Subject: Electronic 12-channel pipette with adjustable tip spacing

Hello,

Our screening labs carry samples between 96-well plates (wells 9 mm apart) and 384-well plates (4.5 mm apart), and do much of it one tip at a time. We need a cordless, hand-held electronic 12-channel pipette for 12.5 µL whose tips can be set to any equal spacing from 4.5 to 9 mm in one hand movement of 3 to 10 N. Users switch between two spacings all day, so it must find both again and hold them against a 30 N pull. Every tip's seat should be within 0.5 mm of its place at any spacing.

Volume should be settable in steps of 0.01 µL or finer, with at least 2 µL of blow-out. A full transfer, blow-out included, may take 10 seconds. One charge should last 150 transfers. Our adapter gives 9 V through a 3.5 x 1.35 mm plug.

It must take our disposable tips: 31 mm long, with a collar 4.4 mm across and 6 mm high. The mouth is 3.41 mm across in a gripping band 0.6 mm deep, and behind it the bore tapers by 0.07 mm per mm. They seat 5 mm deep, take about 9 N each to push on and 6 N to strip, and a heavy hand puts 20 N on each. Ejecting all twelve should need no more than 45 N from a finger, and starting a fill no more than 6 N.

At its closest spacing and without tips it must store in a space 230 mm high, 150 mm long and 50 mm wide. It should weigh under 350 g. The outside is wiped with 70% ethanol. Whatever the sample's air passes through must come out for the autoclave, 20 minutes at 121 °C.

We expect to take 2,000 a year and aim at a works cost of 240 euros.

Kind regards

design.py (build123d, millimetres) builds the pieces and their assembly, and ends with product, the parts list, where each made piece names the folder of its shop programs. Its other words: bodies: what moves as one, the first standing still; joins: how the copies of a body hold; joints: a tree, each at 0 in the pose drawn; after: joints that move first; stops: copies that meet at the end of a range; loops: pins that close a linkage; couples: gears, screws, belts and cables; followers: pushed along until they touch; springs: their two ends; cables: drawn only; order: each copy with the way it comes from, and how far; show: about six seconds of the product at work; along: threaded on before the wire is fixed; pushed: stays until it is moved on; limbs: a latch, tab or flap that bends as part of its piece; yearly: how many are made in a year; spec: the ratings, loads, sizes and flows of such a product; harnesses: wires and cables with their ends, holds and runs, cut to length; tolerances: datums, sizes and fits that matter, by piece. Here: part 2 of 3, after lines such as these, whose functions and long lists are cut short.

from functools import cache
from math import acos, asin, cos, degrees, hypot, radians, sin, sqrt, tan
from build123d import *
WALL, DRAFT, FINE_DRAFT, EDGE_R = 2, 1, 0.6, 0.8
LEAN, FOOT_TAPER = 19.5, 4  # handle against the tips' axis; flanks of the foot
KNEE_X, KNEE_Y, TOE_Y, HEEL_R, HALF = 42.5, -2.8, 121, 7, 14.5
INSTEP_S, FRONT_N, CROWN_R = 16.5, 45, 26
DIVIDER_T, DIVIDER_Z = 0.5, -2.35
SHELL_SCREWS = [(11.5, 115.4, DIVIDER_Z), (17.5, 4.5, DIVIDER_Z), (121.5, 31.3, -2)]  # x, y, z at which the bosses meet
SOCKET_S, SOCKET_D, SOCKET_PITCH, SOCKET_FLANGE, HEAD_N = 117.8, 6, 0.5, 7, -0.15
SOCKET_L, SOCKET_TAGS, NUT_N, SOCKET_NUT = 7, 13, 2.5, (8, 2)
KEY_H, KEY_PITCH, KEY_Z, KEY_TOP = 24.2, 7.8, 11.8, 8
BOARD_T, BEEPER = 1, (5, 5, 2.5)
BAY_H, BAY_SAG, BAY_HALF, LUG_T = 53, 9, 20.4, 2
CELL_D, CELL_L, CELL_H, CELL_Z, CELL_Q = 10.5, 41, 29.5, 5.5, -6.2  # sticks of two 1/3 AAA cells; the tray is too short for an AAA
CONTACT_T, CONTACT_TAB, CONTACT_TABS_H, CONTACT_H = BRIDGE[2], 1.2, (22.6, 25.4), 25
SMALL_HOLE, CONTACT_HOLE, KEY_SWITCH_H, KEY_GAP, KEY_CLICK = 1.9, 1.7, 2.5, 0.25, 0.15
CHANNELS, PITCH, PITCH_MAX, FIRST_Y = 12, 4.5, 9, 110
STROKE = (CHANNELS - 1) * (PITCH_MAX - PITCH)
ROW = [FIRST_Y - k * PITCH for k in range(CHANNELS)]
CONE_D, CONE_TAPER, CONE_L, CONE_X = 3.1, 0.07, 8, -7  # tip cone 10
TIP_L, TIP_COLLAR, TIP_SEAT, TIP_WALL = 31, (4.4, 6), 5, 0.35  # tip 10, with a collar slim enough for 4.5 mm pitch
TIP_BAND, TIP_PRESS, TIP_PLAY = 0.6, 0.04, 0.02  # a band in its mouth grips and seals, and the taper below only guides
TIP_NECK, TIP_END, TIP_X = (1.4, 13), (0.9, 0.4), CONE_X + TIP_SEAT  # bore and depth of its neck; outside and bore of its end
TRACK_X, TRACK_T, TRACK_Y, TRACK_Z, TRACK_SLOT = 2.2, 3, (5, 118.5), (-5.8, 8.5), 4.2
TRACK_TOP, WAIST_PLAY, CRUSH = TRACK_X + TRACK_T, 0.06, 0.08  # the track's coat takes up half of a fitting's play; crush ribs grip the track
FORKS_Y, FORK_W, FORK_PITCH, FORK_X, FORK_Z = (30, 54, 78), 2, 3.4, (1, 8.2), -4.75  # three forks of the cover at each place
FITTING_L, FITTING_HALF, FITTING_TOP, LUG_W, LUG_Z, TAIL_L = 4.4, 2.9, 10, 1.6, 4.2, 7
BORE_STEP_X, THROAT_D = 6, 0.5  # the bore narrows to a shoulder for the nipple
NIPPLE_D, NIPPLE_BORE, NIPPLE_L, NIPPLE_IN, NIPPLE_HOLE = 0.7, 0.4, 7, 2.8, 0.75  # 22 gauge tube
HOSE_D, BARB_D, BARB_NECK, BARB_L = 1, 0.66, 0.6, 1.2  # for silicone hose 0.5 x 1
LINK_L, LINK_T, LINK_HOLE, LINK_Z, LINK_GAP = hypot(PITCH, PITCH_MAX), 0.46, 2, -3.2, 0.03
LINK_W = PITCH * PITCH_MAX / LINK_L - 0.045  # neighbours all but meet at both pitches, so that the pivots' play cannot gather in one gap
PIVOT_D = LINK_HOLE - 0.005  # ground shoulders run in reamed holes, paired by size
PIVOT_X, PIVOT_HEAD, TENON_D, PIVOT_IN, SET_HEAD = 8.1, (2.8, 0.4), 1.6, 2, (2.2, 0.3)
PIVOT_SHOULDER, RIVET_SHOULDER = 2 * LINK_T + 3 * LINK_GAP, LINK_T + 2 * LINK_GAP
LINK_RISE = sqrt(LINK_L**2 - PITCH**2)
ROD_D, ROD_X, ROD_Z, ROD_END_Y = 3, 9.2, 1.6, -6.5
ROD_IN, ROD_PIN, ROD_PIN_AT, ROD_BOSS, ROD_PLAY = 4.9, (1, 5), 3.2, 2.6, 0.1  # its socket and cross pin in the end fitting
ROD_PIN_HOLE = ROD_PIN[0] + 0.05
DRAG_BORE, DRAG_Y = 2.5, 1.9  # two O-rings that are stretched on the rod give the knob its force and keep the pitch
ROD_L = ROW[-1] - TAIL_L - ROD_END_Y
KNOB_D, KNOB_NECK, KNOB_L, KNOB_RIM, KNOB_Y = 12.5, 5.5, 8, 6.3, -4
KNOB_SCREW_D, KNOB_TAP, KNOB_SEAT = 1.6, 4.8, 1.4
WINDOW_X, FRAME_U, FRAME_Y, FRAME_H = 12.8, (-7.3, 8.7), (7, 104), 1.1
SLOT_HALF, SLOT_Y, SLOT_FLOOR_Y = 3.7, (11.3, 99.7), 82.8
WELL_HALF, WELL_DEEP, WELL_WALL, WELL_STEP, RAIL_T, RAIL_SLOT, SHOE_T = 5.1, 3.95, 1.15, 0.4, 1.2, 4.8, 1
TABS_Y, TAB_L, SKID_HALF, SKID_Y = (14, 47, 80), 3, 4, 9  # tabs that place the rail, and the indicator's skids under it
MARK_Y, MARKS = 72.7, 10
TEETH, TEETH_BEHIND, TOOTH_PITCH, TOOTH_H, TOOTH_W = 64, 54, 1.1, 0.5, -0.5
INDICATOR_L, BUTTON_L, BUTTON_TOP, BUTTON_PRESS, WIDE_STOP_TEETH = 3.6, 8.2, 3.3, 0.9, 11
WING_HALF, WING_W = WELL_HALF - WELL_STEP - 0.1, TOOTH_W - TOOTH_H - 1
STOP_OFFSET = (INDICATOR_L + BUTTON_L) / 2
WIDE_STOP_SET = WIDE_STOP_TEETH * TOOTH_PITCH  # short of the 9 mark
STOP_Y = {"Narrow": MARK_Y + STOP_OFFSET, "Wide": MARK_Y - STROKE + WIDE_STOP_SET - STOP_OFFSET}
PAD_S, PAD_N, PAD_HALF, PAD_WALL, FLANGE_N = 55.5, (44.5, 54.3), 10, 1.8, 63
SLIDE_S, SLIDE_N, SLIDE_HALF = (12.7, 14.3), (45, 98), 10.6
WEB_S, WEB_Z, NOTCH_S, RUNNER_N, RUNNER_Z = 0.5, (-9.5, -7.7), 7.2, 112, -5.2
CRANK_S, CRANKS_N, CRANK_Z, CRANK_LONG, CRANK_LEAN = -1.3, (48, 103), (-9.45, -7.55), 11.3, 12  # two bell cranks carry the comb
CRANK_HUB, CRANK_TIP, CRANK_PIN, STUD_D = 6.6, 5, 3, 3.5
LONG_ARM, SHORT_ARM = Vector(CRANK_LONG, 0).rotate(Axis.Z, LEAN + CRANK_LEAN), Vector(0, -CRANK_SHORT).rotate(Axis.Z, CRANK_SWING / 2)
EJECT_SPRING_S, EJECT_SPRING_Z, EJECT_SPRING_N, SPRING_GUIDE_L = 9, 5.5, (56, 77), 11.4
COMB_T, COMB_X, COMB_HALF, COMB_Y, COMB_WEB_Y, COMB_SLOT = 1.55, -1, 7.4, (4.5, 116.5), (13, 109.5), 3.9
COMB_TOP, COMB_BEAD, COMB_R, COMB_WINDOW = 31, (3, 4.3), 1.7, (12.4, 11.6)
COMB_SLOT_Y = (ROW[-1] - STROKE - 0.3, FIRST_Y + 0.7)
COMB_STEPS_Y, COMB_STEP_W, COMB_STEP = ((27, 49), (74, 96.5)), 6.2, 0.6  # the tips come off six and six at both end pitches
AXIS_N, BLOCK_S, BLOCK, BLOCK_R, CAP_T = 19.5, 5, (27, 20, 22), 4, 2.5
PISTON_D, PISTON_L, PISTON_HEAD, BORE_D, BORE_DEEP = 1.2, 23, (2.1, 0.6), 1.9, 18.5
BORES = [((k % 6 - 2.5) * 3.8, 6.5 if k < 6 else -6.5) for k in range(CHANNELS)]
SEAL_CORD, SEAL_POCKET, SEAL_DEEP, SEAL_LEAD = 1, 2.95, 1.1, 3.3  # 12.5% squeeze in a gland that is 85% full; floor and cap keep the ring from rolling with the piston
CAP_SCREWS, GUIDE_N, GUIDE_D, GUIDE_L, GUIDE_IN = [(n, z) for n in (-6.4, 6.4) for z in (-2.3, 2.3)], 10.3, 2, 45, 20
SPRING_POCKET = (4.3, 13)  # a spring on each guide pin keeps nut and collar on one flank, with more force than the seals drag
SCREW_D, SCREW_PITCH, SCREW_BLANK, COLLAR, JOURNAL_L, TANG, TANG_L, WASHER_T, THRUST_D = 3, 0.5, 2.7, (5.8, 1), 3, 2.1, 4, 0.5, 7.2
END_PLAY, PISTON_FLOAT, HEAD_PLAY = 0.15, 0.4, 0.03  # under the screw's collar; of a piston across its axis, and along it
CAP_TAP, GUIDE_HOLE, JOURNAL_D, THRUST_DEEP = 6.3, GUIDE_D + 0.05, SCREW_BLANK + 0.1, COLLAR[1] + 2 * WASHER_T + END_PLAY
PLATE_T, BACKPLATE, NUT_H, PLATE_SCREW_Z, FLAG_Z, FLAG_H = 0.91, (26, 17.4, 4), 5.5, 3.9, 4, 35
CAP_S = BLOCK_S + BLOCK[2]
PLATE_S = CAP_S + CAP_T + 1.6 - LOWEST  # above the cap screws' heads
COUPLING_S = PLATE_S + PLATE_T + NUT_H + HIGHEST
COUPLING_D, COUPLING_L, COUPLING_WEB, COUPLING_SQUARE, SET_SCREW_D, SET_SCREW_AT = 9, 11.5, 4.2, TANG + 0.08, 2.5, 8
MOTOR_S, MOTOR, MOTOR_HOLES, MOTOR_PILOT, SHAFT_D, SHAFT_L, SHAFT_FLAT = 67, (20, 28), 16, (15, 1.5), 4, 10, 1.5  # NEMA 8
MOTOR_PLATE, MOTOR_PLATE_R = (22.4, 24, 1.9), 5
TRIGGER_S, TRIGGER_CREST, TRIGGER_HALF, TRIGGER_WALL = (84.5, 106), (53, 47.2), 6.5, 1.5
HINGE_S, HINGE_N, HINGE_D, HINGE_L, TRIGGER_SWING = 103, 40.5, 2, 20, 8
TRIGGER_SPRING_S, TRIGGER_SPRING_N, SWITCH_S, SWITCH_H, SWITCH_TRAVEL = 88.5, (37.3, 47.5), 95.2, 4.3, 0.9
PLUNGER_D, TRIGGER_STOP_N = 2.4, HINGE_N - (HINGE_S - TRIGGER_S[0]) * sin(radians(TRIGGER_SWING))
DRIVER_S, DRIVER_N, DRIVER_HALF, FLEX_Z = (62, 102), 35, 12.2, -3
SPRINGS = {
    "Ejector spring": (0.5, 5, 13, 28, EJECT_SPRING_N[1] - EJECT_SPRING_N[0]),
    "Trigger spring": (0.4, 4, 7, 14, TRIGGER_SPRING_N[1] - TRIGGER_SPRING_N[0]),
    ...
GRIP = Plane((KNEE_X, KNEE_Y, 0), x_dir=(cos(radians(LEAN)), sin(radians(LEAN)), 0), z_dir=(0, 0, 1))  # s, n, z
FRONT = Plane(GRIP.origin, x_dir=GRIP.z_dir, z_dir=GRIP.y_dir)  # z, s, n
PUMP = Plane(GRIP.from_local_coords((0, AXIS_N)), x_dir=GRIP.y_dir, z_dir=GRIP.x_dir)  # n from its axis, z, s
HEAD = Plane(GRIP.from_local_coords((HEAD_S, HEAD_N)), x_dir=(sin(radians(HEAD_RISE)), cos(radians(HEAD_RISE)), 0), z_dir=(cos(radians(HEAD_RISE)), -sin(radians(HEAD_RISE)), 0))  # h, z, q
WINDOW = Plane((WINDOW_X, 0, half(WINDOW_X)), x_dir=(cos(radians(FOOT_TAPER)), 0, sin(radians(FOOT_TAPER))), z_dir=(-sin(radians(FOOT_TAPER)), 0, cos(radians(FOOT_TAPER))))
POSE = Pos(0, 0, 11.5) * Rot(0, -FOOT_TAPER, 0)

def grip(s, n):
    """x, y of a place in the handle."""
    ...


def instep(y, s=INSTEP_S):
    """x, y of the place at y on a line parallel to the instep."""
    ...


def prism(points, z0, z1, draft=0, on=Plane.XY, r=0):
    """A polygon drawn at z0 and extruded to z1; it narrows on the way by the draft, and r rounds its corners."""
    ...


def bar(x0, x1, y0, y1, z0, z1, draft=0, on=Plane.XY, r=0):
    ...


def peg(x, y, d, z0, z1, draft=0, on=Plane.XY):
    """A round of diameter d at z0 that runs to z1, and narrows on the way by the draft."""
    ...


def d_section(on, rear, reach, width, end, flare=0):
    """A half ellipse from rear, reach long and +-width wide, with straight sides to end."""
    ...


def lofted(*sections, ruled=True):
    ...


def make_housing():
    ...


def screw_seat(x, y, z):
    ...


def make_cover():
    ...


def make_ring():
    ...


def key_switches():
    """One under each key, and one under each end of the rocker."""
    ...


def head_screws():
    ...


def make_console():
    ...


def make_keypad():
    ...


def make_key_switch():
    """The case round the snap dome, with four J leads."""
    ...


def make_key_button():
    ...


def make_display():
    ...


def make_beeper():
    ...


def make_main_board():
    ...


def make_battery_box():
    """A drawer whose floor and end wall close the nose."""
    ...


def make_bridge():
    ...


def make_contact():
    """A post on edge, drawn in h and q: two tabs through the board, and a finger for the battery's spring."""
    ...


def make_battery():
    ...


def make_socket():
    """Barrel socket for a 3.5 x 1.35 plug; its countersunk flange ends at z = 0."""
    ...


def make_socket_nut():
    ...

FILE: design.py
# ---------------------------------------------------------------- Manifold; a fitting stands along z, with y toward the window
def make_track():
    with BuildPart() as track:
        with BuildSketch():
            with Locations((TRACK_Y[0], TRACK_Z[0])):
                Rectangle(TRACK_Y[1] - TRACK_Y[0], TRACK_Z[1] - TRACK_Z[0], align=Align.MIN)
            SlotCenterToCenter(2 * (FIRST_Y + FITTING_L / 2), TRACK_SLOT, mode=Mode.SUBTRACT)
        extrude(amount=TRACK_T)
    return track.part


def tip_cone(more=0.0):
    d, root = CONE_D + more, CONE_X + CONE_L
    with BuildPart() as cone:
        with BuildSketch(Plane.XZ) as side:
            Polygon((0, CONE_X), (d / 2, CONE_X), ((d + CONE_TAPER * CONE_L) / 2, root), (0, root), align=None)
            fillet(side.vertices().filter_by(lambda v: v.X > 0 and v.Y == CONE_X), 0.4)
        revolve(axis=Axis.Z)
    return cone.part


def fitting_body(tail):
    """Cone and body, with its lug and the link's boss."""
    root = CONE_X + CONE_L
    with BuildPart() as body:
        add(tip_cone())
        slope = FITTING_HALF * tan(radians(FINE_DRAFT))
        add(prism([(-tail, 0), (slope - tail, -FITTING_HALF), (FITTING_L / 2 - slope, -FITTING_HALF), (FITTING_L / 2, 0), (FITTING_L / 2 - slope, FITTING_HALF), (slope - tail, FITTING_HALF)], root, FITTING_TOP))
        add(bar(-LUG_W / 2, LUG_W / 2, 0, LUG_Z, TRACK_TOP + 1.4, FITTING_TOP))
        add(peg(0, PIVOT_X, 3, 0, -LINK_Z - LINK_GAP, on=Plane.XZ))
    return body.part


def waist():
    """The two milled grooves that run on the track."""
    return [bar(-TAIL_L - 1, FITTING_L, side * (TRACK_SLOT - WAIST_PLAY) / 2, side * 4, TRACK_X - WAIST_PLAY / 2, TRACK_TOP + WAIST_PLAY / 2) for side in (-1, 1)]


def fitting_holes():
    seat = FITTING_TOP - NIPPLE_IN
    return [peg(0, 0, 1.3, CONE_X, BORE_STEP_X, FINE_DRAFT), peg(0, 0, THROAT_D, TRACK_X, seat), peg(0, 0, NIPPLE_HOLE, seat, FITTING_TOP + 5), peg(0, PIVOT_X, TENON_D - 0.02, 1.05, 5, on=Plane.XZ)]


def moulded_fitting():
    return fitting_body(FITTING_L / 2) - fitting_holes()


def make_fitting():
    with BuildPart() as fitting:
        add(moulded_fitting())
        add(waist(), mode=Mode.SUBTRACT)
    return fitting.part


def moulded_end_fitting():
    """The last fitting has a tail for the rod, and a blade that carries the indicator along."""
    with BuildPart() as fitting:
        add(fitting_body(TAIL_L))
        add(bar(-TAIL_L - 1, -FITTING_L / 2 - 0.5, -FITTING_HALF, FITTING_HALF, 0, TRACK_X + 0.1), mode=Mode.SUBTRACT)
        add(bar(-TAIL_L, -LUG_W, ROD_Z - ROD_BOSS, ROD_Z + ROD_BOSS, ROD_X - ROD_BOSS, ROD_X + ROD_BOSS))
        add(bar(-LUG_W, LUG_W, 1.6, LUG_Z, TRACK_TOP + 1.4, WINDOW_X + 1.4))
        add(bar(-LUG_W, LUG_W, FITTING_TOP, WINDOW_X + 1.4, -LUG_Z, -4.8, on=Plane.XZ))
        add([bar(-LUG_W, LUG_W, WINDOW_X - 0.6, WINDOW_X + 1.4, z0, z1, draft, Plane.XZ) for z0, z1, draft in ((-4.8, -7, 0), (-7, -7.7, 30))])
        add(fitting_holes(), mode=Mode.SUBTRACT)
        add(bar(1.3 - TAIL_L, -1.9, TRACK_TOP + 1.2, FITTING_TOP - 1.2, 1.2, 4, -DRAFT, Plane.XZ), mode=Mode.SUBTRACT)  # cored out
        add(bar(1.3 - TAIL_L, -1.9, TRACK_X + 1.3, ROD_X - ROD_BOSS - 0.1, -0.5, -4, -DRAFT, Plane.XZ), mode=Mode.SUBTRACT)
    return fitting.part


def make_end_fitting():
    with BuildPart() as fitting:
        add(moulded_end_fitting())
        add(waist(), mode=Mode.SUBTRACT)
        add([peg(ROD_Z, ROD_X, ROD_D, -TAIL_L, ROD_IN - TAIL_L, on=Plane.YZ), peg(ROD_Z, ROD_X, ROD_D, ROD_IN - TAIL_L, ROD_IN - TAIL_L + 0.85, 59, Plane.YZ)], mode=Mode.SUBTRACT)
        add(peg(ROD_PIN_AT - TAIL_L, ROD_Z, ROD_PIN_HOLE, ROD_X - ROD_BOSS, ROD_X + ROD_BOSS), mode=Mode.SUBTRACT)
    return fitting.part


def make_tip():
    """At its free size, with the collar's top at z = 0."""
    collar_d, collar_h = TIP_COLLAR
    fits = [(0, -TIP_PRESS), (TIP_BAND, -TIP_PRESS), (TIP_BAND + 0.1, TIP_PLAY), (CONE_L, TIP_PLAY)]
    bore = [(CONE_D + CONE_TAPER * (TIP_SEAT - deep) + fit, deep) for deep, fit in fits] + [TIP_NECK]
    skin = [(collar_d, 0), TIP_COLLAR, (collar_d - 2 * TIP_WALL, collar_h), *[(d + 2 * TIP_WALL, deep) for d, deep in bore[-2:]], *[(d, TIP_L) for d in TIP_END]]
    with BuildPart() as tip:
        with BuildSketch(Plane.XZ):
            Polygon(*[(d / 2, -deep) for d, deep in skin + bore[::-1]], align=None)
        revolve(axis=Axis.Z)
    return tip.part


def nipple_profile():
    """Seat, neck and barb, as r, z."""
    seat, barb = NIPPLE_IN + 0.4, NIPPLE_L - BARB_L
    return [(NIPPLE_D / 2, 0), (NIPPLE_D / 2, seat), (BARB_D / 2, seat), (BARB_NECK / 2, barb - 0.1), (BARB_D / 2, barb), (BARB_NECK / 2, NIPPLE_L)]


def make_nipple():
    with BuildPart() as nipple:
        with BuildSketch(Plane.XZ):
            Polygon((NIPPLE_BORE / 2, 0), *nipple_profile(), (NIPPLE_BORE / 2, NIPPLE_L), align=None)
        revolve(axis=Axis.Z)
    return nipple.part


def make_tube(d, wall, length):
    with BuildPart() as tube:
        with BuildSketch():
            Circle(d / 2)
            Circle(d / 2 - wall, mode=Mode.SUBTRACT)
        extrude(amount=length)
    return tube.part


def make_link(holes=3, running=1):
    """The first holes are reamed to run on a shoulder; the others take a rivet's tenon."""
    span = (holes - 1) * LINK_L / 2
    with BuildPart() as link:
        with BuildSketch():
            with Locations((span / 2, 0)):
                SlotCenterToCenter(span, LINK_W)
            for k in range(holes):
                with Locations((k * LINK_L / 2, 0)):
                    Circle((LINK_HOLE if k < running else TENON_D) / 2, mode=Mode.SUBTRACT)
        extrude(amount=LINK_T)
    return link.part


def make_half_link():
    return make_link(2, 1)


def make_outer_link():
    return make_link(3, 3)


def make_outer_half_link():
    return make_link(2, 2)


def headed_pin(d, length, head):
    with BuildPart() as pin:
        add([peg(0, 0, head[0], 0, head[1]), peg(0, 0, d, 0, -length)])
        chamfer(pin.edges().group_by(Axis.Z)[0], 0.2)
    return pin.part


def make_pivot_pin():
    """Its shoulder seats on the fitting and sets the links' end play."""
    with BuildPart() as pin:
        add([headed_pin(TENON_D, PIVOT_SHOULDER + PIVOT_IN, PIVOT_HEAD), peg(0, 0, PIVOT_D, 0, -PIVOT_SHOULDER)])
    return pin.part


def make_rivet():
    """Set tight in the inner link; the outer link runs on its shoulder."""
    grip = RIVET_SHOULDER + LINK_T
    with BuildPart() as rivet:
        add([peg(0, 0, PIVOT_HEAD[0], 0, PIVOT_HEAD[1]), peg(0, 0, PIVOT_D, 0, -RIVET_SHOULDER), peg(0, 0, TENON_D, 0, -grip), peg(0, 0, SET_HEAD[0], -grip, -grip - SET_HEAD[1])])
    return rivet.part


def make_rod():
    with BuildPart() as rod:
        add(make_dowel(ROD_D, ROD_L + ROD_IN))
        add([peg(0, 0, KNOB_SCREW_D, 0, KNOB_TAP), peg(0, 0, 1.25, 0, KNOB_TAP + 1)], mode=Mode.SUBTRACT)
        add(peg(0, ROD_L + ROD_PIN_AT, ROD_PIN_HOLE, -ROD_D, ROD_D, on=Plane.YZ), mode=Mode.SUBTRACT)
    return rod.part


def make_knob():
    socket, rim = KNOB_Y - ROD_END_Y, KNOB_RIM
    with BuildPart() as knob:
        with BuildSketch(Plane.XZ):
            with BuildLine():
                Polyline((1.75, KNOB_L), (1.75, KNOB_L - KNOB_SEAT), (0.9, KNOB_L - KNOB_SEAT), (0.9, socket), (ROD_D / 2 + 0.05, socket), (ROD_D / 2 + 0.05, 0), (KNOB_NECK / 2 - 0.1, 0), (KNOB_NECK / 2, 2))
                RadiusArc((KNOB_NECK / 2, 2), (KNOB_D / 2 - 1.2, rim - 1.5), 3.2)
                ThreePointArc((KNOB_D / 2 - 1.2, rim - 1.5), (KNOB_D / 2, rim), (KNOB_D / 2 - 1.2, rim + 1.5))
                Line((KNOB_D / 2 - 1.2, rim + 1.5), (1.75, KNOB_L))
            make_face()
        revolve(axis=Axis.Z)
    return knob.part


# ---------------------------------------------------------------- Window, drawn across, along and outward
def teeth(side, y0, count, z0, play=0.0):
    """A rack under one rail, with flanks steep enough to lock both ways."""
    root, crest = TOOTH_PITCH / 4 + 0.03 + play, TOOTH_PITCH / 4 - 0.05 + play
    tooth = [(-root, TOOTH_W), (-crest, TOOTH_W - TOOTH_H), (crest, TOOTH_W - TOOTH_H), (root, TOOTH_W)]
    rack = [(y0 + (k + 0.5) * TOOTH_PITCH + y, w) for k in range(count) for y, w in tooth]
    return prism([(rack[0][0], z0), *rack, (rack[-1][0], z0)], side * SLOT_HALF, side * (WELL_HALF + 0.1), on=Plane.YZ)


def rail_tabs(more=0.0):
    return [bar(side * (WELL_HALF - more), side * (WELL_HALF + WELL_WALL - 0.04 + 4 * more), y - TAB_L / 2 - more, y + TAB_L / 2 + more, -WELL_DEEP, -WELL_DEEP - RAIL_T) for side in (-1, 1) for y in TABS_Y]


def make_frame():
    (u0, u1), (y0, y1), mid = FRAME_U, FRAME_Y, sum(FRAME_U) / 2
    with BuildPart() as frame:
        with BuildSketch() as rim:
            with BuildLine():
                heel = ThreePointArc((u0, y0 + 2.3), (mid, y0), (u1, y0 + 2.3))
                toe = ThreePointArc((u1, y1 - 2.3), (mid, y1), (u0, y1 - 2.3))
                Line(heel @ 1, toe @ 0)
                Line(toe @ 1, heel @ 0)
            make_face()
            fillet(rim.vertices(), 1.5)
        extrude(amount=FRAME_H)
        fillet(frame.faces().sort_by(Axis.Z)[-1].edges(), 0.5)
        add(bar(-WELL_HALF - WELL_WALL, WELL_HALF + WELL_WALL, SLOT_Y[0] - WELL_WALL, SLOT_Y[1] + WELL_WALL, 0, -WELL_DEEP, 0.5))
        add(bar(WELL_STEP - WELL_HALF, WELL_HALF - WELL_STEP, *SLOT_Y, TOOTH_W, -WELL_DEEP, -0.5), mode=Mode.SUBTRACT)
        add(bar(-WELL_HALF, WELL_HALF, *SLOT_Y, SHOE_T + 0.3 - WELL_DEEP, -WELL_DEEP), mode=Mode.SUBTRACT)  # shoes and indicator run between this step and the rail
        add(bar(-WELL_HALF, WELL_HALF, SLOT_FLOOR_Y + 1.2, SLOT_Y[1], TOOTH_W, TOOTH_W - 1))
        add(bar(-SLOT_HALF, SLOT_HALF, SLOT_FLOOR_Y - 0.1, SLOT_FLOOR_Y + 2, TOOTH_W, TOOTH_W - 1))
        add(bar(-SLOT_HALF, SLOT_HALF, *SLOT_Y, TOOTH_W, FRAME_H, r=1), mode=Mode.SUBTRACT)
        marks = [MARK_Y - k * STROKE / (MARKS - 1) for k in range(MARKS)]
        add([bar(SLOT_HALF + 1, SLOT_HALF + (3.9 if k % 2 else 2.9), y - 0.5, y + 0.5, FRAME_H - 0.2, FRAME_H) for k, y in enumerate(marks)], mode=Mode.SUBTRACT)
        add([teeth(side, MARK_Y - TEETH_BEHIND * TOOTH_PITCH, TEETH, 0) for side in (-1, 1)])
        add(rail_tabs())
    return frame.part


def make_rail():
    with BuildPart() as rail:
        add(bar(-WELL_HALF - WELL_WALL, WELL_HALF + WELL_WALL, SLOT_Y[0] - WELL_WALL, SLOT_FLOOR_Y + 3, -WELL_DEEP, -WELL_DEEP - RAIL_T))
        add([bar(-RAIL_SLOT / 2, RAIL_SLOT / 2, 0, MARK_Y + SKID_Y + 0.5, 0, -10), *rail_tabs(0.05)], mode=Mode.SUBTRACT)
    return rail.part


def make_stop(name):
    """A stop button, with its pointer toward the indicator and teeth on both wings."""
    way, wide, reach = 1 if name == "Wide" else -1, SLOT_HALF - 0.1, STOP_OFFSET - 0.1
    with BuildPart() as stop:
        add(bar(-wide, wide, -BUTTON_L / 2, BUTTON_L / 2, WING_W, BUTTON_TOP, 0.5, r=1.6))
        fillet(stop.faces().sort_by(Axis.Z)[-1].edges(), 0.5)
        add(prism([(wide - 0.1, way * 2), (wide - 0.1, way * reach), (wide - 0.8, way * reach), (0.8, way * 3.5)], FRAME_H + BUTTON_PRESS + 0.1, BUTTON_TOP - 0.3))
        add(bar(-WING_HALF, WING_HALF, way * (0.1 - BUTTON_L / 2), way * 3, WING_W, TOOTH_W))
        first = (MARK_Y - STOP_Y[name]) % TOOTH_PITCH - 5 * TOOTH_PITCH
        add([teeth(side, first, 9, FRAME_H, 0.05).moved(Pos(-side * 0.1, 0)) for side in (-1, 1)], mode=Mode.SUBTRACT)
        add(peg(0, 0, 5.4, WING_W, BUTTON_TOP - 1.1, 0.5), mode=Mode.SUBTRACT)
    return stop.part


def make_shoe():
    """Rides on the rail under a stop button and seats its spring."""
    top = SHOE_T - WELL_DEEP + 0.05
    with BuildPart() as shoe:
        add(bar(0.15 - WELL_HALF, WELL_HALF - 0.15, SLOT_Y[0] - STOP_Y["Wide"] + WIDE_STOP_SET, BUTTON_L / 2 - 0.2, top - SHOE_T, top))
        add(make_tube(5.2, 0.8, 2.5).moved(Pos(0, 0, top)))
    return shoe.part


def make_indicator():
    """Its foot runs on the rail, and a long skid at each end under it, so that it cannot rock."""
    wide, long, blade_y = SLOT_HALF - 0.1, INDICATOR_L / 2, ROW[-1] - MARK_Y
    nose, arm, under = blade_y - 3.2, RAIL_SLOT / 2 - 0.1, -WELL_DEEP - RAIL_T - 0.1
    with BuildPart() as indicator:
        add(prism([(-wide, -long), (1, -long), (wide, -0.3), (wide, 0.3), (1, long), (-wide, long)], SHOE_T - WELL_DEEP, FRAME_H, FINE_DRAFT))
        add(bar(0.15 - WELL_HALF, WELL_HALF - 0.15, -long, long, 0.05 - WELL_DEEP, SHOE_T + 0.05 - WELL_DEEP))
        add(bar(-arm, arm, -long, long, under, 0.1 - WELL_DEEP))
        add(prism([(nose, under - 2), (long, under - 2), (SKID_Y, under - 1.1), (SKID_Y, under), (SKID_Y - 1.5, under + 0.5), (nose + 1.5, under + 0.5), (nose, under)], -arm, arm, on=Plane.YZ))
        add([bar(-SKID_HALF, SKID_HALF, y0, y1, under, under - 1.1) for y0, y1 in ((nose, -long - 1), (long + 1, SKID_Y))])
        add(bar(-1.3, 1.3, blade_y - LUG_W - 0.1, blade_y + LUG_W + 0.1, -WELL_DEEP, -10), mode=Mode.SUBTRACT)
    return indicator.part


# ---------------------------------------------------------------- Ejector
def pad_section(s, inset, rear):
    """The finger pad's D, drawn in -n and z."""
    return d_section(Plane((s, 0, 0), x_dir=(0, -1, 0), z_dir=(1, 0, 0)), inset - PAD_N[1], 5.5 - inset, PAD_HALF - inset - 0.05, -rear, 0.05 + 0.1 * bool(inset))


def two_way(points, z, r=0):
    """A prism that reaches z to both sides, drafted from the middle."""
    return prism(points, 0, z, FINE_DRAFT, r=r) + prism(points, 0, -z, FINE_DRAFT, r=r)


def pad_hollow():
    """Cores the finger pad out from behind."""
    rear = PAD_N[0] - 15
    return lofted(pad_section(INSTEP_S, PAD_WALL, rear), pad_section(PAD_S, PAD_WALL, rear)) & prism([(INSTEP_S + 0.1, rear), (PAD_S - PAD_WALL, rear), (PAD_S - PAD_WALL - 0.3, PAD_N[1]), (INSTEP_S + 0.4, PAD_N[1])], -PAD_HALF, PAD_HALF)


def ejector_web():
    """Stiffens the slide, and has a notch for the tip of each crank."""
    top, notch = SLIDE_S[0] + 0.5, CRANK_TIP + 0.2
    rear, front = (n + CRANK_LONG * sin(radians(CRANK_LEAN)) for n in CRANKS_N)
    with BuildPart() as web:
        add(prism([(top, SLIDE_N[0] + 0.2), (NOTCH_S, SLIDE_N[0] + 0.8), (NOTCH_S, rear + notch / 2), (WEB_S, rear + 13), (WEB_S, EJECT_SPRING_N[1] + 7), (NOTCH_S, front - notch / 2), (NOTCH_S, RUNNER_N - 2), (top, RUNNER_N - 0.2)], *WEB_Z))
        add([bar(WEB_S, top, n - notch / 2, n + notch / 2, 0, -HALF) for n in (rear, front)], mode=Mode.SUBTRACT)
        add(bar(EJECT_SPRING_S - 3.7, top, EJECT_SPRING_N[1] - SPRING_GUIDE_L - 1.5, EJECT_SPRING_N[1] + 3.1, 0, -HALF), mode=Mode.SUBTRACT)
    return web.part


def make_ejector():
    """Drawn in s, n, z."""
    rear, flange = PAD_N[0], INSTEP_S - WALL
    with BuildPart() as ejector:
        add(lofted(pad_section(flange + 1, 0, rear - 1), pad_section(PAD_S + 1, 0, rear - 1)))
        add(two_way([(flange, rear), (PAD_S, rear), (PAD_S, PAD_N[1] + 1), (flange, PAD_N[1] + 1)], PAD_HALF + 1), mode=Mode.INTERSECT)
        add(two_way([(flange - 0.1, rear), (INSTEP_S + 0.1, rear), (INSTEP_S + 0.1, FLANGE_N + 1), (flange - 0.1, FLANGE_N + 1)], PAD_HALF) & peg(FLANGE_N - 26, 0, 52, 0, 30, on=Plane.YZ))
        add(pad_hollow(), mode=Mode.SUBTRACT)
        add(two_way([(SLIDE_S[0], SLIDE_N[0]), (SLIDE_S[1], SLIDE_N[0]), (SLIDE_S[1], SLIDE_N[1]), (SLIDE_S[0], SLIDE_N[1])], SLIDE_HALF))
        add(two_way([(SLIDE_S[0] + 0.5, SLIDE_N[0]), (flange + 0.5, SLIDE_N[0]), (flange + 0.5, FLANGE_N - 4), (SLIDE_S[0] + 0.5, FLANGE_N - 4)], PAD_HALF))
        add(bar(SLIDE_S[0] + 0.05, SLIDE_S[1] - 0.05, SLIDE_N[1] - 1, RUNNER_N, RUNNER_Z, -SLIDE_HALF, FINE_DRAFT))  # lengthens the slide beside the linkage
        add(ejector_web())
        add(bar(EJECT_SPRING_S - 2.6, SLIDE_S[0] + 0.5, EJECT_SPRING_N[1], EJECT_SPRING_N[1] + 2, EJECT_SPRING_Z - 2.8, EJECT_SPRING_Z + 2.8))
        add(peg(EJECT_SPRING_S, EJECT_SPRING_Z, 3.7, -EJECT_SPRING_N[1], SPRING_GUIDE_L - EJECT_SPRING_N[1], DRAFT, Plane.XZ))
    return ejector.part


def crank_places(arm=Vector()):
    """x, y of the cranks' studs, or of the ends of an arm."""
    return [tuple(Vector(grip(CRANK_S, n)) + arm)[:2] for n in CRANKS_N]


def make_crank():
    """The trigger draws the long arm back, and the pin on the short one pushes the comb down."""
    thick = CRANK_Z[1] - CRANK_Z[0]
    with BuildPart() as crank:
        with BuildSketch():
            Circle(CRANK_HUB / 2)
            Polygon((0, -3), (CRANK_LONG, -1.2), (CRANK_LONG, 1.2), (0, 3), align=None, rotation=LEAN + CRANK_LEAN)
            SlotCenterPoint(SHORT_ARM / 2, SHORT_ARM, CRANK_PIN + 1.6)
            with Locations(LONG_ARM):
                Circle(CRANK_TIP / 2)
            Circle(STUD_D / 2 + 0.1, mode=Mode.SUBTRACT)
        extrude(amount=thick)
        add(peg(SHORT_ARM.X, SHORT_ARM.Y, CRANK_PIN - 0.1, thick, -COMB_HALF + COMB_T - CRANK_Z[0]))
    return crank.part


def comb_section():
    """The extrusion, as z, x: flange, the bead that stiffens its free edge, and the upright."""
    top, bead_x, bead_z = COMB_X + COMB_T, COMB_X + COMB_BEAD[0], COMB_HALF - COMB_BEAD[1]
    return [(-COMB_HALF, COMB_X), (COMB_HALF, COMB_X), (COMB_HALF, bead_x), (bead_z, bead_x), (bead_z, top), (COMB_T - COMB_HALF, top), (COMB_T - COMB_HALF, COMB_TOP), (-COMB_HALF, COMB_TOP)]


def comb_outline():
    """The upright's milled edge from the heel to the toe, as x, y."""
    foot, (heel, toe), over = COMB_X + COMB_T, COMB_WEB_Y, COMB_TOP + 4
    low = foot + COMB_WINDOW[0] + 4
    return [(foot, COMB_Y[0] - 4), (foot, heel), (low, heel), (low, 31), (over, 33), (over, 34), instep(77, EJECT_SPRING_S - 3.1), instep(toe, SLIDE_S[0] - 0.3), (foot, toe), (foot, COMB_Y[1] + 4)]


def comb_offcut():
    outline = comb_outline()
    with BuildSketch() as offcut:
        Polygon((2 * COMB_TOP, outline[0][1]), (2 * COMB_TOP, outline[-1][1]), *outline[::-1], align=None)
        fillet(offcut.vertices().filter_by(lambda v: v.X < COMB_TOP and COMB_Y[0] < v.Y < COMB_Y[1]), COMB_R)
    return offcut.sketch


def comb_windows():
    """Room for the cover's forks."""
    with BuildSketch() as windows:
        with Locations(*[(COMB_X + COMB_T + COMB_WINDOW[0] / 2, y + 0.2) for y in FORKS_Y]):
            RectangleRounded(*COMB_WINDOW, COMB_R)
    return windows.sketch


def make_comb():
    with BuildPart() as comb:
        add(prism(comb_section(), *COMB_Y, on=Plane.ZX))
        with BuildSketch(Plane.YZ.offset(COMB_X)):
            with Locations((COMB_Y[0] + COMB_HALF, 0)):
                Rectangle(2 * COMB_HALF, 3 * COMB_HALF, align=(Align.MAX, Align.CENTER))
                Circle(COMB_HALF, mode=Mode.SUBTRACT)
            SlotCenterPoint((sum(COMB_SLOT_Y) / 2, 0), (COMB_SLOT_Y[1], 0), COMB_SLOT)
        extrude(amount=COMB_BEAD[0], mode=Mode.SUBTRACT)
        with BuildSketch(Plane.YZ.offset(COMB_X)):
            for span in COMB_STEPS_Y:
                SlotCenterPoint((sum(span) / 2, 0), (span[1], 0), COMB_STEP_W)
        extrude(amount=COMB_STEP, mode=Mode.SUBTRACT)
        with BuildSketch(Plane.XY.offset(-COMB_HALF)):
            add([comb_offcut(), comb_windows()])
            with Locations(*crank_places(SHORT_ARM)):
                Circle(CRANK_PIN / 2)
        extrude(amount=COMB_T, mode=Mode.SUBTRACT)
    return comb.part

def divider_outline():
    """A strip that keeps the hoses out of the linkage, with a notch for the screw at each end."""
    (toe_x, toe_y, _), (heel_x, heel_y, _) = SHELL_SCREWS[:2]
    low, top, toe, heel = FITTING_TOP + 0.3, heel_x + 4.5, toe_y + 1.6, heel_y - 1.3
    return [
        (low, heel), (heel_x - 1.2, heel), (heel_x - 1.2, heel_y + 1.3), (heel_x + 1.2, heel_y + 1.3), (heel_x + 1.2, heel), (top, heel), (top, 70), (20.3, 76), (20.3, 101),
        (toe_x + 3.3, toe), (toe_x + 1.2, toe), (toe_x + 1.2, toe_y - 1.3), (toe_x - 1.2, toe_y - 1.3), (toe_x - 1.2, toe), (toe_x - 3.3, toe), (toe_x - 3.3, toe_y - 2.8), (low, toe_y - 2.8)]


def make_divider():
    return prism(divider_outline(), 0, DIVIDER_T)


# ---------------------------------------------------------------- Pump, drawn across, z and up the handle
def guides():
    return [(side * GUIDE_N, 0) for side in (-1, 1)]


def plate_screws():
    return [(0, side * PLATE_SCREW_Z) for side in (-1, 1)]


def plate(size, r, draft=0):
    return bar(-size[0] / 2, size[0] / 2, -size[1] / 2, size[1] / 2, 0, size[2], draft, r=r)


def make_block():
    top = BLOCK[2]
    with BuildPart() as block:
        add(plate(BLOCK, BLOCK_R))
        with Locations(Pos(0, 0, top)):
            with Locations(*BORES):
                CounterBoreHole(BORE_D / 2, SEAL_POCKET / 2, SEAL_DEEP, BORE_DEEP)
                CounterSinkHole(THROAT_D / 2, SEAL_LEAD / 2, top, 90)
            CounterBoreHole(JOURNAL_D / 2, THRUST_D / 2, THRUST_DEEP, THRUST_DEEP + JOURNAL_L)
            with Locations(*CAP_SCREWS):
                CounterBoreHole(0.8, 1, CAP_TAP, CAP_TAP + 1)
            with Locations(*guides()):
                CounterBoreHole(GUIDE_HOLE / 2, SPRING_POCKET[0] / 2, SPRING_POCKET[1], GUIDE_IN)
        add([peg(*p, NIPPLE_HOLE, 0, NIPPLE_IN) for p in BORES], mode=Mode.SUBTRACT)
    return block.part


def make_cap():
    with BuildPart() as cap:
        add(plate((*BLOCK[:2], CAP_T), BLOCK_R, DRAFT))
        for places, d in ((BORES, PISTON_D + PISTON_FLOAT), (CAP_SCREWS, 2.4), (guides(), SPRING_POCKET[0] + 0.1), ([(0, 0)], SCREW_D + 0.3)):
            add([peg(*p, d, 0, CAP_T, FINE_DRAFT) for p in places], mode=Mode.SUBTRACT)
    return cap.part


def make_piston():
    return headed_pin(PISTON_D, PISTON_L, PISTON_HEAD)


def piston_plate_holes():
    return [(BORES, PISTON_D + PISTON_FLOAT), (plate_screws(), SMALL_HOLE), (guides(), GUIDE_D + 0.4), ([(0, 0)], SCREW_D + 0.4)]


def piston_plate():
    with BuildSketch() as outline:
        RectangleRounded(*BACKPLATE[:2], BLOCK_R - 1)
        for places, d in piston_plate_holes():
            with Locations(*places):
                Circle(d / 2, mode=Mode.SUBTRACT)
    return outline.sketch


def make_piston_plate():
    with BuildPart() as part:
        add(piston_plate())
        extrude(amount=PLATE_T)
    return part.part


def make_backplate():
    with BuildPart() as backplate:
        add(plate(BACKPLATE, BLOCK_R - 1, FINE_DRAFT))
        add(peg(0, 0, 5.6, 0, NUT_H, FINE_DRAFT))
        add(bar(BACKPLATE[0] / 2 - 1.6, BACKPLATE[0] / 2 - 0.1, FLAG_Z - 2, FLAG_Z + 2, 1, FLAG_H, 0.5))  # flag for the zero sensor
        add([peg(*p, PISTON_HEAD[0] + PISTON_FLOAT, 0, PISTON_HEAD[1] + HEAD_PLAY) for p in BORES], mode=Mode.SUBTRACT)
        for places, d in ((plate_screws(), 1.45), (guides(), GUIDE_D + 0.15), ([(0, 0)], SCREW_D)):
            add([peg(*p, d, 0, NUT_H) for p in places], mode=Mode.SUBTRACT)
    return backplate.part


SCREW_S = CAP_S - WASHER_T  # top of its collar
SCREW_L = COUPLING_S + TANG_L - SCREW_S


def make_lead_screw():
    with BuildPart() as screw:
        add([peg(0, 0, COLLAR[0], 0, -COLLAR[1]), peg(0, 0, SCREW_BLANK, 1, -COLLAR[1] - JOURNAL_L), peg(0, 0, SCREW_D, 1, SCREW_L)])
        with BuildSketch(Plane.XY.offset(SCREW_L)):  # the square that the coupling drives
            Circle(SCREW_D)
            Rectangle(TANG, TANG, mode=Mode.SUBTRACT)
        extrude(amount=-TANG_L - 0.3, mode=Mode.SUBTRACT)
    return screw.part


def make_coupling():
    with BuildPart() as coupling:
        Cylinder(COUPLING_D / 2, COUPLING_L, align=(Align.CENTER, Align.CENTER, Align.MIN))
        chamfer(coupling.edges().filter_by(GeomType.CIRCLE), 0.3)
        add([peg(0, 0, SHAFT_D, COUPLING_WEB, COUPLING_L), plate((COUPLING_SQUARE, COUPLING_SQUARE, COUPLING_WEB), 0), peg(0, 0, 2.25, 0, COUPLING_WEB)], mode=Mode.SUBTRACT)
        add(peg(0, SET_SCREW_AT, SET_SCREW_D, 0, COUPLING_D, on=Plane.XZ), mode=Mode.SUBTRACT)
    return coupling.part


def motor_screws():
    return [(x * MOTOR_HOLES / 2, y * MOTOR_HOLES / 2) for x in (-1, 1) for y in (-1, 1)]


def motor_plate():
    with BuildSketch() as outline:
        RectangleRounded(*MOTOR_PLATE[:2], MOTOR_PLATE_R)
        Circle(MOTOR_PILOT[0] / 2 + 0.1, mode=Mode.SUBTRACT)
        with Locations(*motor_screws()):
            Circle(1.1, mode=Mode.SUBTRACT)
    return outline.sketch


def make_motor_plate():
    with BuildPart() as part:
        add(motor_plate())
        extrude(amount=MOTOR_PLATE[2])
    return part.part


def make_motor():
    with BuildPart() as motor:
        Box(MOTOR[0], MOTOR[0], MOTOR[1], align=(Align.CENTER, Align.CENTER, Align.MIN))
        chamfer(motor.edges().filter_by(Axis.Z), 2)
        add(peg(0, 0, MOTOR_PILOT[0], 0, -MOTOR_PILOT[1]))
        add([peg(0, 0, SHAFT_D + 0.1, -2, 8.05), *[peg(*p, 2, 0, 3) for p in motor_screws()]], mode=Mode.SUBTRACT)
    return motor.part


def make_motor_shaft():
    with BuildPart() as shaft:
        add(peg(0, 0, SHAFT_D - 0.02, -SHAFT_L, 8))
        add(bar(-3, 3, -3, -SHAFT_FLAT, -SHAFT_L, -3), mode=Mode.SUBTRACT)
    return shaft.part


# ---------------------------------------------------------------- Pipetting trigger, drawn in s, n, z
def trigger_body(inset, rear):
    sections = [d_section(Plane((s, 0, 0), x_dir=(0, -1, 0), z_dir=(1, 0, 0)), inset - n, 4.5 - inset, TRIGGER_HALF - inset - 0.15, -rear, 0.15) for s, n in zip(TRIGGER_S, TRIGGER_CREST)]
    s0, s1 = TRIGGER_S[0] + inset, TRIGGER_S[1] - inset
    return lofted(*sections) & prism([(s0, rear), (s1, rear), (s1 - 0.2, 56), (s0 + 0.2, 56)], -10, 10)


def moulded_trigger():
    gap = (HINGE_S - SWITCH_S + PLUNGER_D / 2) * sin(radians(TRIGGER_SWING)) - SWITCH_TRAVEL
    across, front = Plane((0, 0, 0), x_dir=(1, 0, 0), z_dir=(0, 1, 0)), TRIGGER_CREST[0]
    with BuildPart() as inside:
        add(peg(SWITCH_S, 0, PLUNGER_D, DRIVER_N + BOARD_T + SWITCH_H + gap, front, -FINE_DRAFT, across))  # presses the switch
        add(peg(TRIGGER_SPRING_S, 0, 3, TRIGGER_SPRING_N[1] - 3.5, front, -FINE_DRAFT, across))  # guide and seat of the spring
        add(bar(TRIGGER_S[0], TRIGGER_SPRING_S + 2.4, -0.8, 0.8, TRIGGER_SPRING_N[1], front, -FINE_DRAFT, across))
        add(trigger_body(TRIGGER_WALL / 2, HINGE_N - 1), mode=Mode.INTERSECT)
    with BuildPart() as trigger:
        add(trigger_body(0, HINGE_N))
        add(trigger_body(TRIGGER_WALL, HINGE_N - 1), mode=Mode.SUBTRACT)
        add(inside.part)
        add([peg(HINGE_S, HINGE_N, 5.2, side * (TRIGGER_HALF - TRIGGER_WALL + 0.05), side * (TRIGGER_HALF - 0.1)) for side in (-1, 1)])  # ears
        add(bar(TRIGGER_S[0] - 2.2, TRIGGER_S[0] + 0.5, HINGE_N, FRONT_N - WALL - 0.2, -3, 3))  # rests against the wall
    return trigger.part


def make_trigger():
    with BuildPart() as trigger:
        add(moulded_trigger())
        add(peg(HINGE_S, HINGE_N, HINGE_D + 0.2, -10, 10), mode=Mode.SUBTRACT)
    return trigger.part


def make_driver_board():
    return bar(DRIVER_S[0], DRIVER_S[1], -DRIVER_HALF, DRIVER_HALF, 0, BOARD_T)


def make_switch():
    """Tactile switch 6.2 x 6.2 x 4.3 with a soft actuator, surface mount."""
    with BuildPart() as switch:
        add([bar(-3.1, 3.1, -3.1, 3.1, 0, 3.2), *[bar(-3.5, 3.5, y - 0.35, y + 0.35, 0, 0.8) for y in (-2, 2)]])
        add(peg(0, 0, 3.7, 2, 3.5), mode=Mode.SUBTRACT)
    return switch.part


def make_switch_button():
    return peg(0, 0, 3.5, 2 + SWITCH_TRAVEL, SWITCH_H)


# ---------------------------------------------------------------- Springs and standard parts
def make_spring(name):
    """The room that a coil spring takes as fitted."""
    wire, outside, _, _, fitted = SPRINGS[name]
    return make_tube(outside, wire, fitted)


def make_screw(d, length, head_d, head_h):
    """Pan head with a cross recess."""
    with BuildPart() as screw:
        add([peg(0, 0, head_d, 0, head_h), peg(0, 0, d, 0, -length)])
        fillet(screw.edges().group_by(Axis.Z)[-1], 0.45 * head_h)
        chamfer(screw.edges().group_by(Axis.Z)[0], 0.12 * d)
        with Locations(Location((0, 0, head_h), (0, 0, 0)), Location((0, 0, head_h), (0, 0, 90))):
            Box(0.55 * head_d, 0.13 * head_d, 1.2 * head_h, mode=Mode.SUBTRACT)
    return screw.part


def make_set_screw():
    with BuildPart() as screw:
        add(peg(0, 0, SET_SCREW_D, 0, -3))
        chamfer(screw.edges().group_by(Axis.Z)[0], 0.3)
        with BuildSketch():
            RegularPolygon(0.65, 6, major_radius=False)
        extrude(amount=-1.2, mode=Mode.SUBTRACT)
    return screw.part


def make_dowel(d, length):
    with BuildPart() as dowel:
        add(peg(0, 0, d, 0, length))
        chamfer(dowel.edges().filter_by(GeomType.CIRCLE), min(0.2, d / 10))
    return dowel.part


def make_o_ring(bore):
    """At its free size, before it is squeezed or stretched."""
    with BuildPart() as ring:
        Torus((bore + SEAL_CORD) / 2, SEAL_CORD / 2)
    return ring.part


# ---------------------------------------------------------------- Places
def frame(origin, z, x, on=Plane.XY):
    """Where a piece lies in the product: its origin and its z and x axes, given in the plane on."""
    return POSE * on.location * Plane(origin, x_dir=x, z_dir=z).location


def place(x=0, y=0, z=0, on=Plane.XY, turn=0):
    return POSE * on.location * Location((x, y, z), (0, 0, turn))


def at(x, y, z=0, on=Plane.XY):
    return list(place(x, y, z, on).position)


def way(x, y, z=0, on=Plane.XY):
    return list(place(x, y, z, on).position - place(on=on).position)


X, Y, Z = (1, 0, 0), (0, 1, 0), (0, 0, 1)
BACK_X, BACK_Y, BACK_Z = (-1, 0, 0), (0, -1, 0), (0, 0, -1)
LINK_ANGLE = degrees(acos(PITCH / LINK_L))
INNER_Z, OUTER_Z = LINK_Z - LINK_T, LINK_Z - 2 * LINK_T - LINK_GAP
CROSSINGS = [(PIVOT_X + LINK_RISE / 2, y - PITCH / 2) for y in ROW[:-1]]
PEAKS = [(PIVOT_X + LINK_RISE, y) for y in ROW[1:-1]]
SPRING_W = SHOE_T + 0.05 - WELL_DEEP
TUBE_S = BLOCK_S + NIPPLE_IN - NIPPLE_L

if __name__ == "__main__":
    fitting, nipple, link, outer_link, pivot, rivet = make_fitting(), make_nipple(), make_link(), make_outer_link(), make_pivot_pin(), make_rivet()
    piston, o_ring, washer, guide = make_piston(), make_o_ring(PISTON_D), make_tube(7, 1.9, WASHER_T), make_dowel(GUIDE_D, GUIDE_L)
    shoe, stop_spring, contact, battery, battery_spring = make_shoe(), make_spring("Stop spring"), make_contact(), make_battery(), make_spring("Battery spring")
    shell_screw, small_screw, nose_screw = make_screw(2.2, 8, 4.2, 1.8), make_screw(1.7, 4.5, 3.2, 1.4), make_screw(1.7, 6.5, 3.2, 1.4)
    cap_screw, motor_screw, crank, piston_spring = make_screw(2, 8, 4, 1.6), make_screw(2, 4, 4, 1.6), make_crank(), make_spring("Piston spring")
    key_switch, key_button, tip, drag_ring = make_key_switch(), make_key_button(), make_tip(), make_o_ring(DRAG_BORE)
    assembly = Compound(children=[
        place() * make_housing(),  # Housing-1
        place() * make_cover(),  # Cover-1
        *[frame((x, y, screw_seat(x, y, z)), BACK_Z, X) * shell_screw for x, y, z in SHELL_SCREWS],  # Shell screw
        place() * make_ring(),  # Ring-1
        place(on=HEAD) * make_console(),  # Console-1
        place(on=HEAD) * make_keypad(),  # Keypad-1
        place(on=HEAD) * make_main_board(),  # Main board-1
        *[place(*p, BOARD_T, HEAD) * key_switch for p in key_switches()],  # Key switch
        *[place(*p, BOARD_T, HEAD) * key_button for p in key_switches()],  # Key button
        place(on=HEAD) * make_display(),  # Display-1
        place(KEY_H, 0, BOARD_T, HEAD) * make_beeper(),  # Beeper-1
        *[frame((h, z, -LUG_T), BACK_Z, X, HEAD) * nose_screw for h, z in head_screws()[4:]],  # Nose screw
        *[frame((h, z, 0), BACK_Z, X, HEAD) * small_screw for h, z in head_screws()[:4]],  # Small screw
        *[frame((0, z + CONTACT_T / 2, 0), BACK_Y, X, HEAD) * contact for z in (CELL_Z, -CELL_Z)],  # Battery contact
        *[frame((CONTACT_H, z, CELL_Q), X, Y, HEAD) * battery_spring for z in (CELL_Z, -CELL_Z)],  # Battery spring
        place(on=HEAD) * make_battery_box(),  # Battery box-1
        frame((CELL_H + CELL_L, 0, CELL_Q), X, Y, HEAD) * make_bridge(),  # Bridge contact-1
        frame((CELL_H + CELL_L, CELL_Z, CELL_Q), BACK_X, Y, HEAD) * battery,  # Battery-1
        frame((CELL_H, -CELL_Z, CELL_Q), X, Y, HEAD) * battery,  # Battery-2
        place(0, SOCKET_S, HEAD_N, FRONT) * make_socket(),  # Socket-1
        place(0, SOCKET_S, NUT_N + 0.04, FRONT) * make_socket_nut(),  # Socket nut-1
        frame((0, 0, 0), X, Y) * Pos(0, 0, TRACK_X) * make_track(),  # Track-1
        *[frame((0, y, 0), X, Y) * fitting for y in ROW[:-1]],  # Fitting
        frame((0, ROW[-1], 0), X, Y) * make_end_fitting(),  # End fitting-1
        *[frame((TIP_X, y, 0), X, Y) * tip for y in ROW],  # Tip
        *[frame((FITTING_TOP - NIPPLE_IN, y, 0), X, Y) * nipple for y in ROW],  # Nipple
        *[frame((*p, BLOCK_S + NIPPLE_IN), BACK_Z, X, PUMP) * nipple for p in BORES],  # Nipple
        *[place(PIVOT_X, y, INNER_Z, turn=LINK_ANGLE - 90) * link for y in ROW[:-2]],  # Link
        *[place(PIVOT_X, y, OUTER_Z, turn=90 - LINK_ANGLE) * outer_link for y in ROW[2:]],  # Outer link
        place(PIVOT_X, ROW[-2], INNER_Z, turn=LINK_ANGLE - 90) * make_half_link(),  # Half link-1
        place(PIVOT_X, ROW[1], OUTER_Z, turn=90 - LINK_ANGLE) * make_outer_half_link(),  # Outer half link-1
        *[frame((*p, OUTER_Z - LINK_GAP), BACK_Z, X) * rivet for p in CROSSINGS + PEAKS],  # Rivet
        *[frame((PIVOT_X, y, OUTER_Z - LINK_GAP), BACK_Z, X) * pivot for y in ROW],  # Pivot pin
        frame((ROD_X, ROD_END_Y, ROD_Z), Y, X) * make_rod(),  # Rod-1
        frame((ROD_X - ROD_PIN[1] / 2, ROW[-1] - TAIL_L + ROD_PIN_AT, ROD_Z), X, Y) * make_dowel(*ROD_PIN),  # Rod pin-1
        *[frame((ROD_X, DRAG_Y + side * SEAL_CORD / 2, ROD_Z), Y, X) * drag_ring for side in (1, -1)],  # Drag ring
        frame((ROD_X, KNOB_Y, ROD_Z), BACK_Y, X) * make_knob(),  # Knob-1
        frame((ROD_X, KNOB_Y - KNOB_L + KNOB_SEAT, ROD_Z), BACK_Y, X) * make_screw(KNOB_SCREW_D, 8, 3.2, 1.3),  # Knob screw-1
        place(on=WINDOW) * make_frame(),  # Window frame-1
        place(on=WINDOW) * make_rail(),  # Stop rail-1
        place(0, MARK_Y, 0, WINDOW) * make_indicator(),  # Indicator-1
        place(0, STOP_Y["Wide"], 0, WINDOW) * make_stop("Wide"),  # Wide stop-1
        place(0, STOP_Y["Narrow"], 0, WINDOW) * make_stop("Narrow"),  # Narrow stop-1
        *[place(0, STOP_Y[name], 0, WINDOW, turn) * shoe for name, turn in (("Wide", 0), ("Narrow", 180))],  # Shoe
        *[place(0, STOP_Y[name], SPRING_W, WINDOW) * stop_spring for name in ("Wide", "Narrow")],  # Stop spring
        place(0, 0, DIVIDER_Z - DIVIDER_T) * make_divider(),  # Divider-1
        place() * make_comb(),  # Comb-1
        *[place(*p, CRANK_Z[0]) * crank for p in crank_places()],  # Crank
        place(on=GRIP) * make_ejector(),  # Ejector trigger-1
        place(EJECT_SPRING_Z, EJECT_SPRING_S, EJECT_SPRING_N[0], FRONT) * make_spring("Ejector spring"),  # Ejector spring-1
        place(0, 0, BLOCK_S, PUMP) * make_block(),  # Cylinder block-1
        place(0, 0, CAP_S, PUMP) * make_cap(),  # Cylinder cap-1
        *[place(*p, CAP_S + CAP_T, PUMP) * cap_screw for p in CAP_SCREWS],  # Cap screw
        *[place(*p, CAP_S - SEAL_DEEP + SEAL_CORD / 2, PUMP) * o_ring for p in BORES],  # O-ring
        *[place(*p, CAP_S - GUIDE_IN, PUMP) * guide for p in guides()],  # Guide pin
        *[place(*p, CAP_S - SPRING_POCKET[1], PUMP) * piston_spring for p in guides()],  # Piston spring
        *[place(*p, PLATE_S + PLATE_T, PUMP) * piston for p in BORES],  # Piston
        place(0, 0, PLATE_S, PUMP) * make_piston_plate(),  # Piston plate-1
        place(0, 0, PLATE_S + PLATE_T, PUMP) * make_backplate(),  # Backplate-1
        *[frame((*p, PLATE_S), BACK_Z, X, PUMP) * small_screw for p in plate_screws()],  # Small screw
        place(0, 0, SCREW_S, PUMP) * make_lead_screw(),  # Lead screw-1
        *[place(0, 0, s, PUMP) * washer for s in (CAP_S - THRUST_DEEP, CAP_S - WASHER_T)],  # Thrust washer
        place(0, 0, COUPLING_S, PUMP) * make_coupling(),  # Coupling-1
        frame((0, -SHAFT_FLAT - 3, COUPLING_S + SET_SCREW_AT), BACK_Y, X, PUMP) * make_set_screw(),  # Set screw-1
        place(0, 0, MOTOR_S, PUMP) * make_motor(),  # Motor-1
        place(0, 0, MOTOR_S, PUMP) * make_motor_shaft(),  # Motor shaft-1
        place(0, 0, MOTOR_S - MOTOR_PLATE[2], PUMP) * make_motor_plate(),  # Motor plate-1
        *[frame((*p, MOTOR_S - MOTOR_PLATE[2]), BACK_Z, X, PUMP) * motor_screw for p in motor_screws()],  # Motor screw
        frame((0, DRIVER_N + BOARD_T, 0), BACK_Y, X, GRIP) * make_driver_board(),  # Driver board-1
        place(0, SWITCH_S, DRIVER_N + BOARD_T, FRONT) * make_switch(),  # Trigger switch-1
        place(0, SWITCH_S, DRIVER_N + BOARD_T, FRONT) * make_switch_button(),  # Switch button-1
        place(on=GRIP) * make_trigger(),  # Trigger-1
        place(HINGE_S, HINGE_N, -HINGE_L / 2, GRIP) * make_dowel(HINGE_D, HINGE_L),  # Trigger pin-1
        place(0, TRIGGER_SPRING_S, TRIGGER_SPRING_N[0], FRONT) * make_spring("Trigger spring"),  # Trigger spring-1
    ])


# ---------------------------------------------------------------- Product
def made(name, material, finish, **more):
    return name, {"folder": name.lower().replace(" ", "_"), "material": material, "finish": finish, **more}


def bought(name, what, **more):
    return name, {"bought": what, **more}


def thread(male, d, pitch, start, end):
    return {"male": male, "d": d, "pitch": pitch, "from": list(start), "to": list(end)}


def copies(name, count, first=1):
    return [f"{name}-{k}" for k in range(first, first + count)]


def put(names, way_in, travel, **more):
    return {"put": [names] if isinstance(names, str) else names, "from": way_in, "travel": travel, **more}
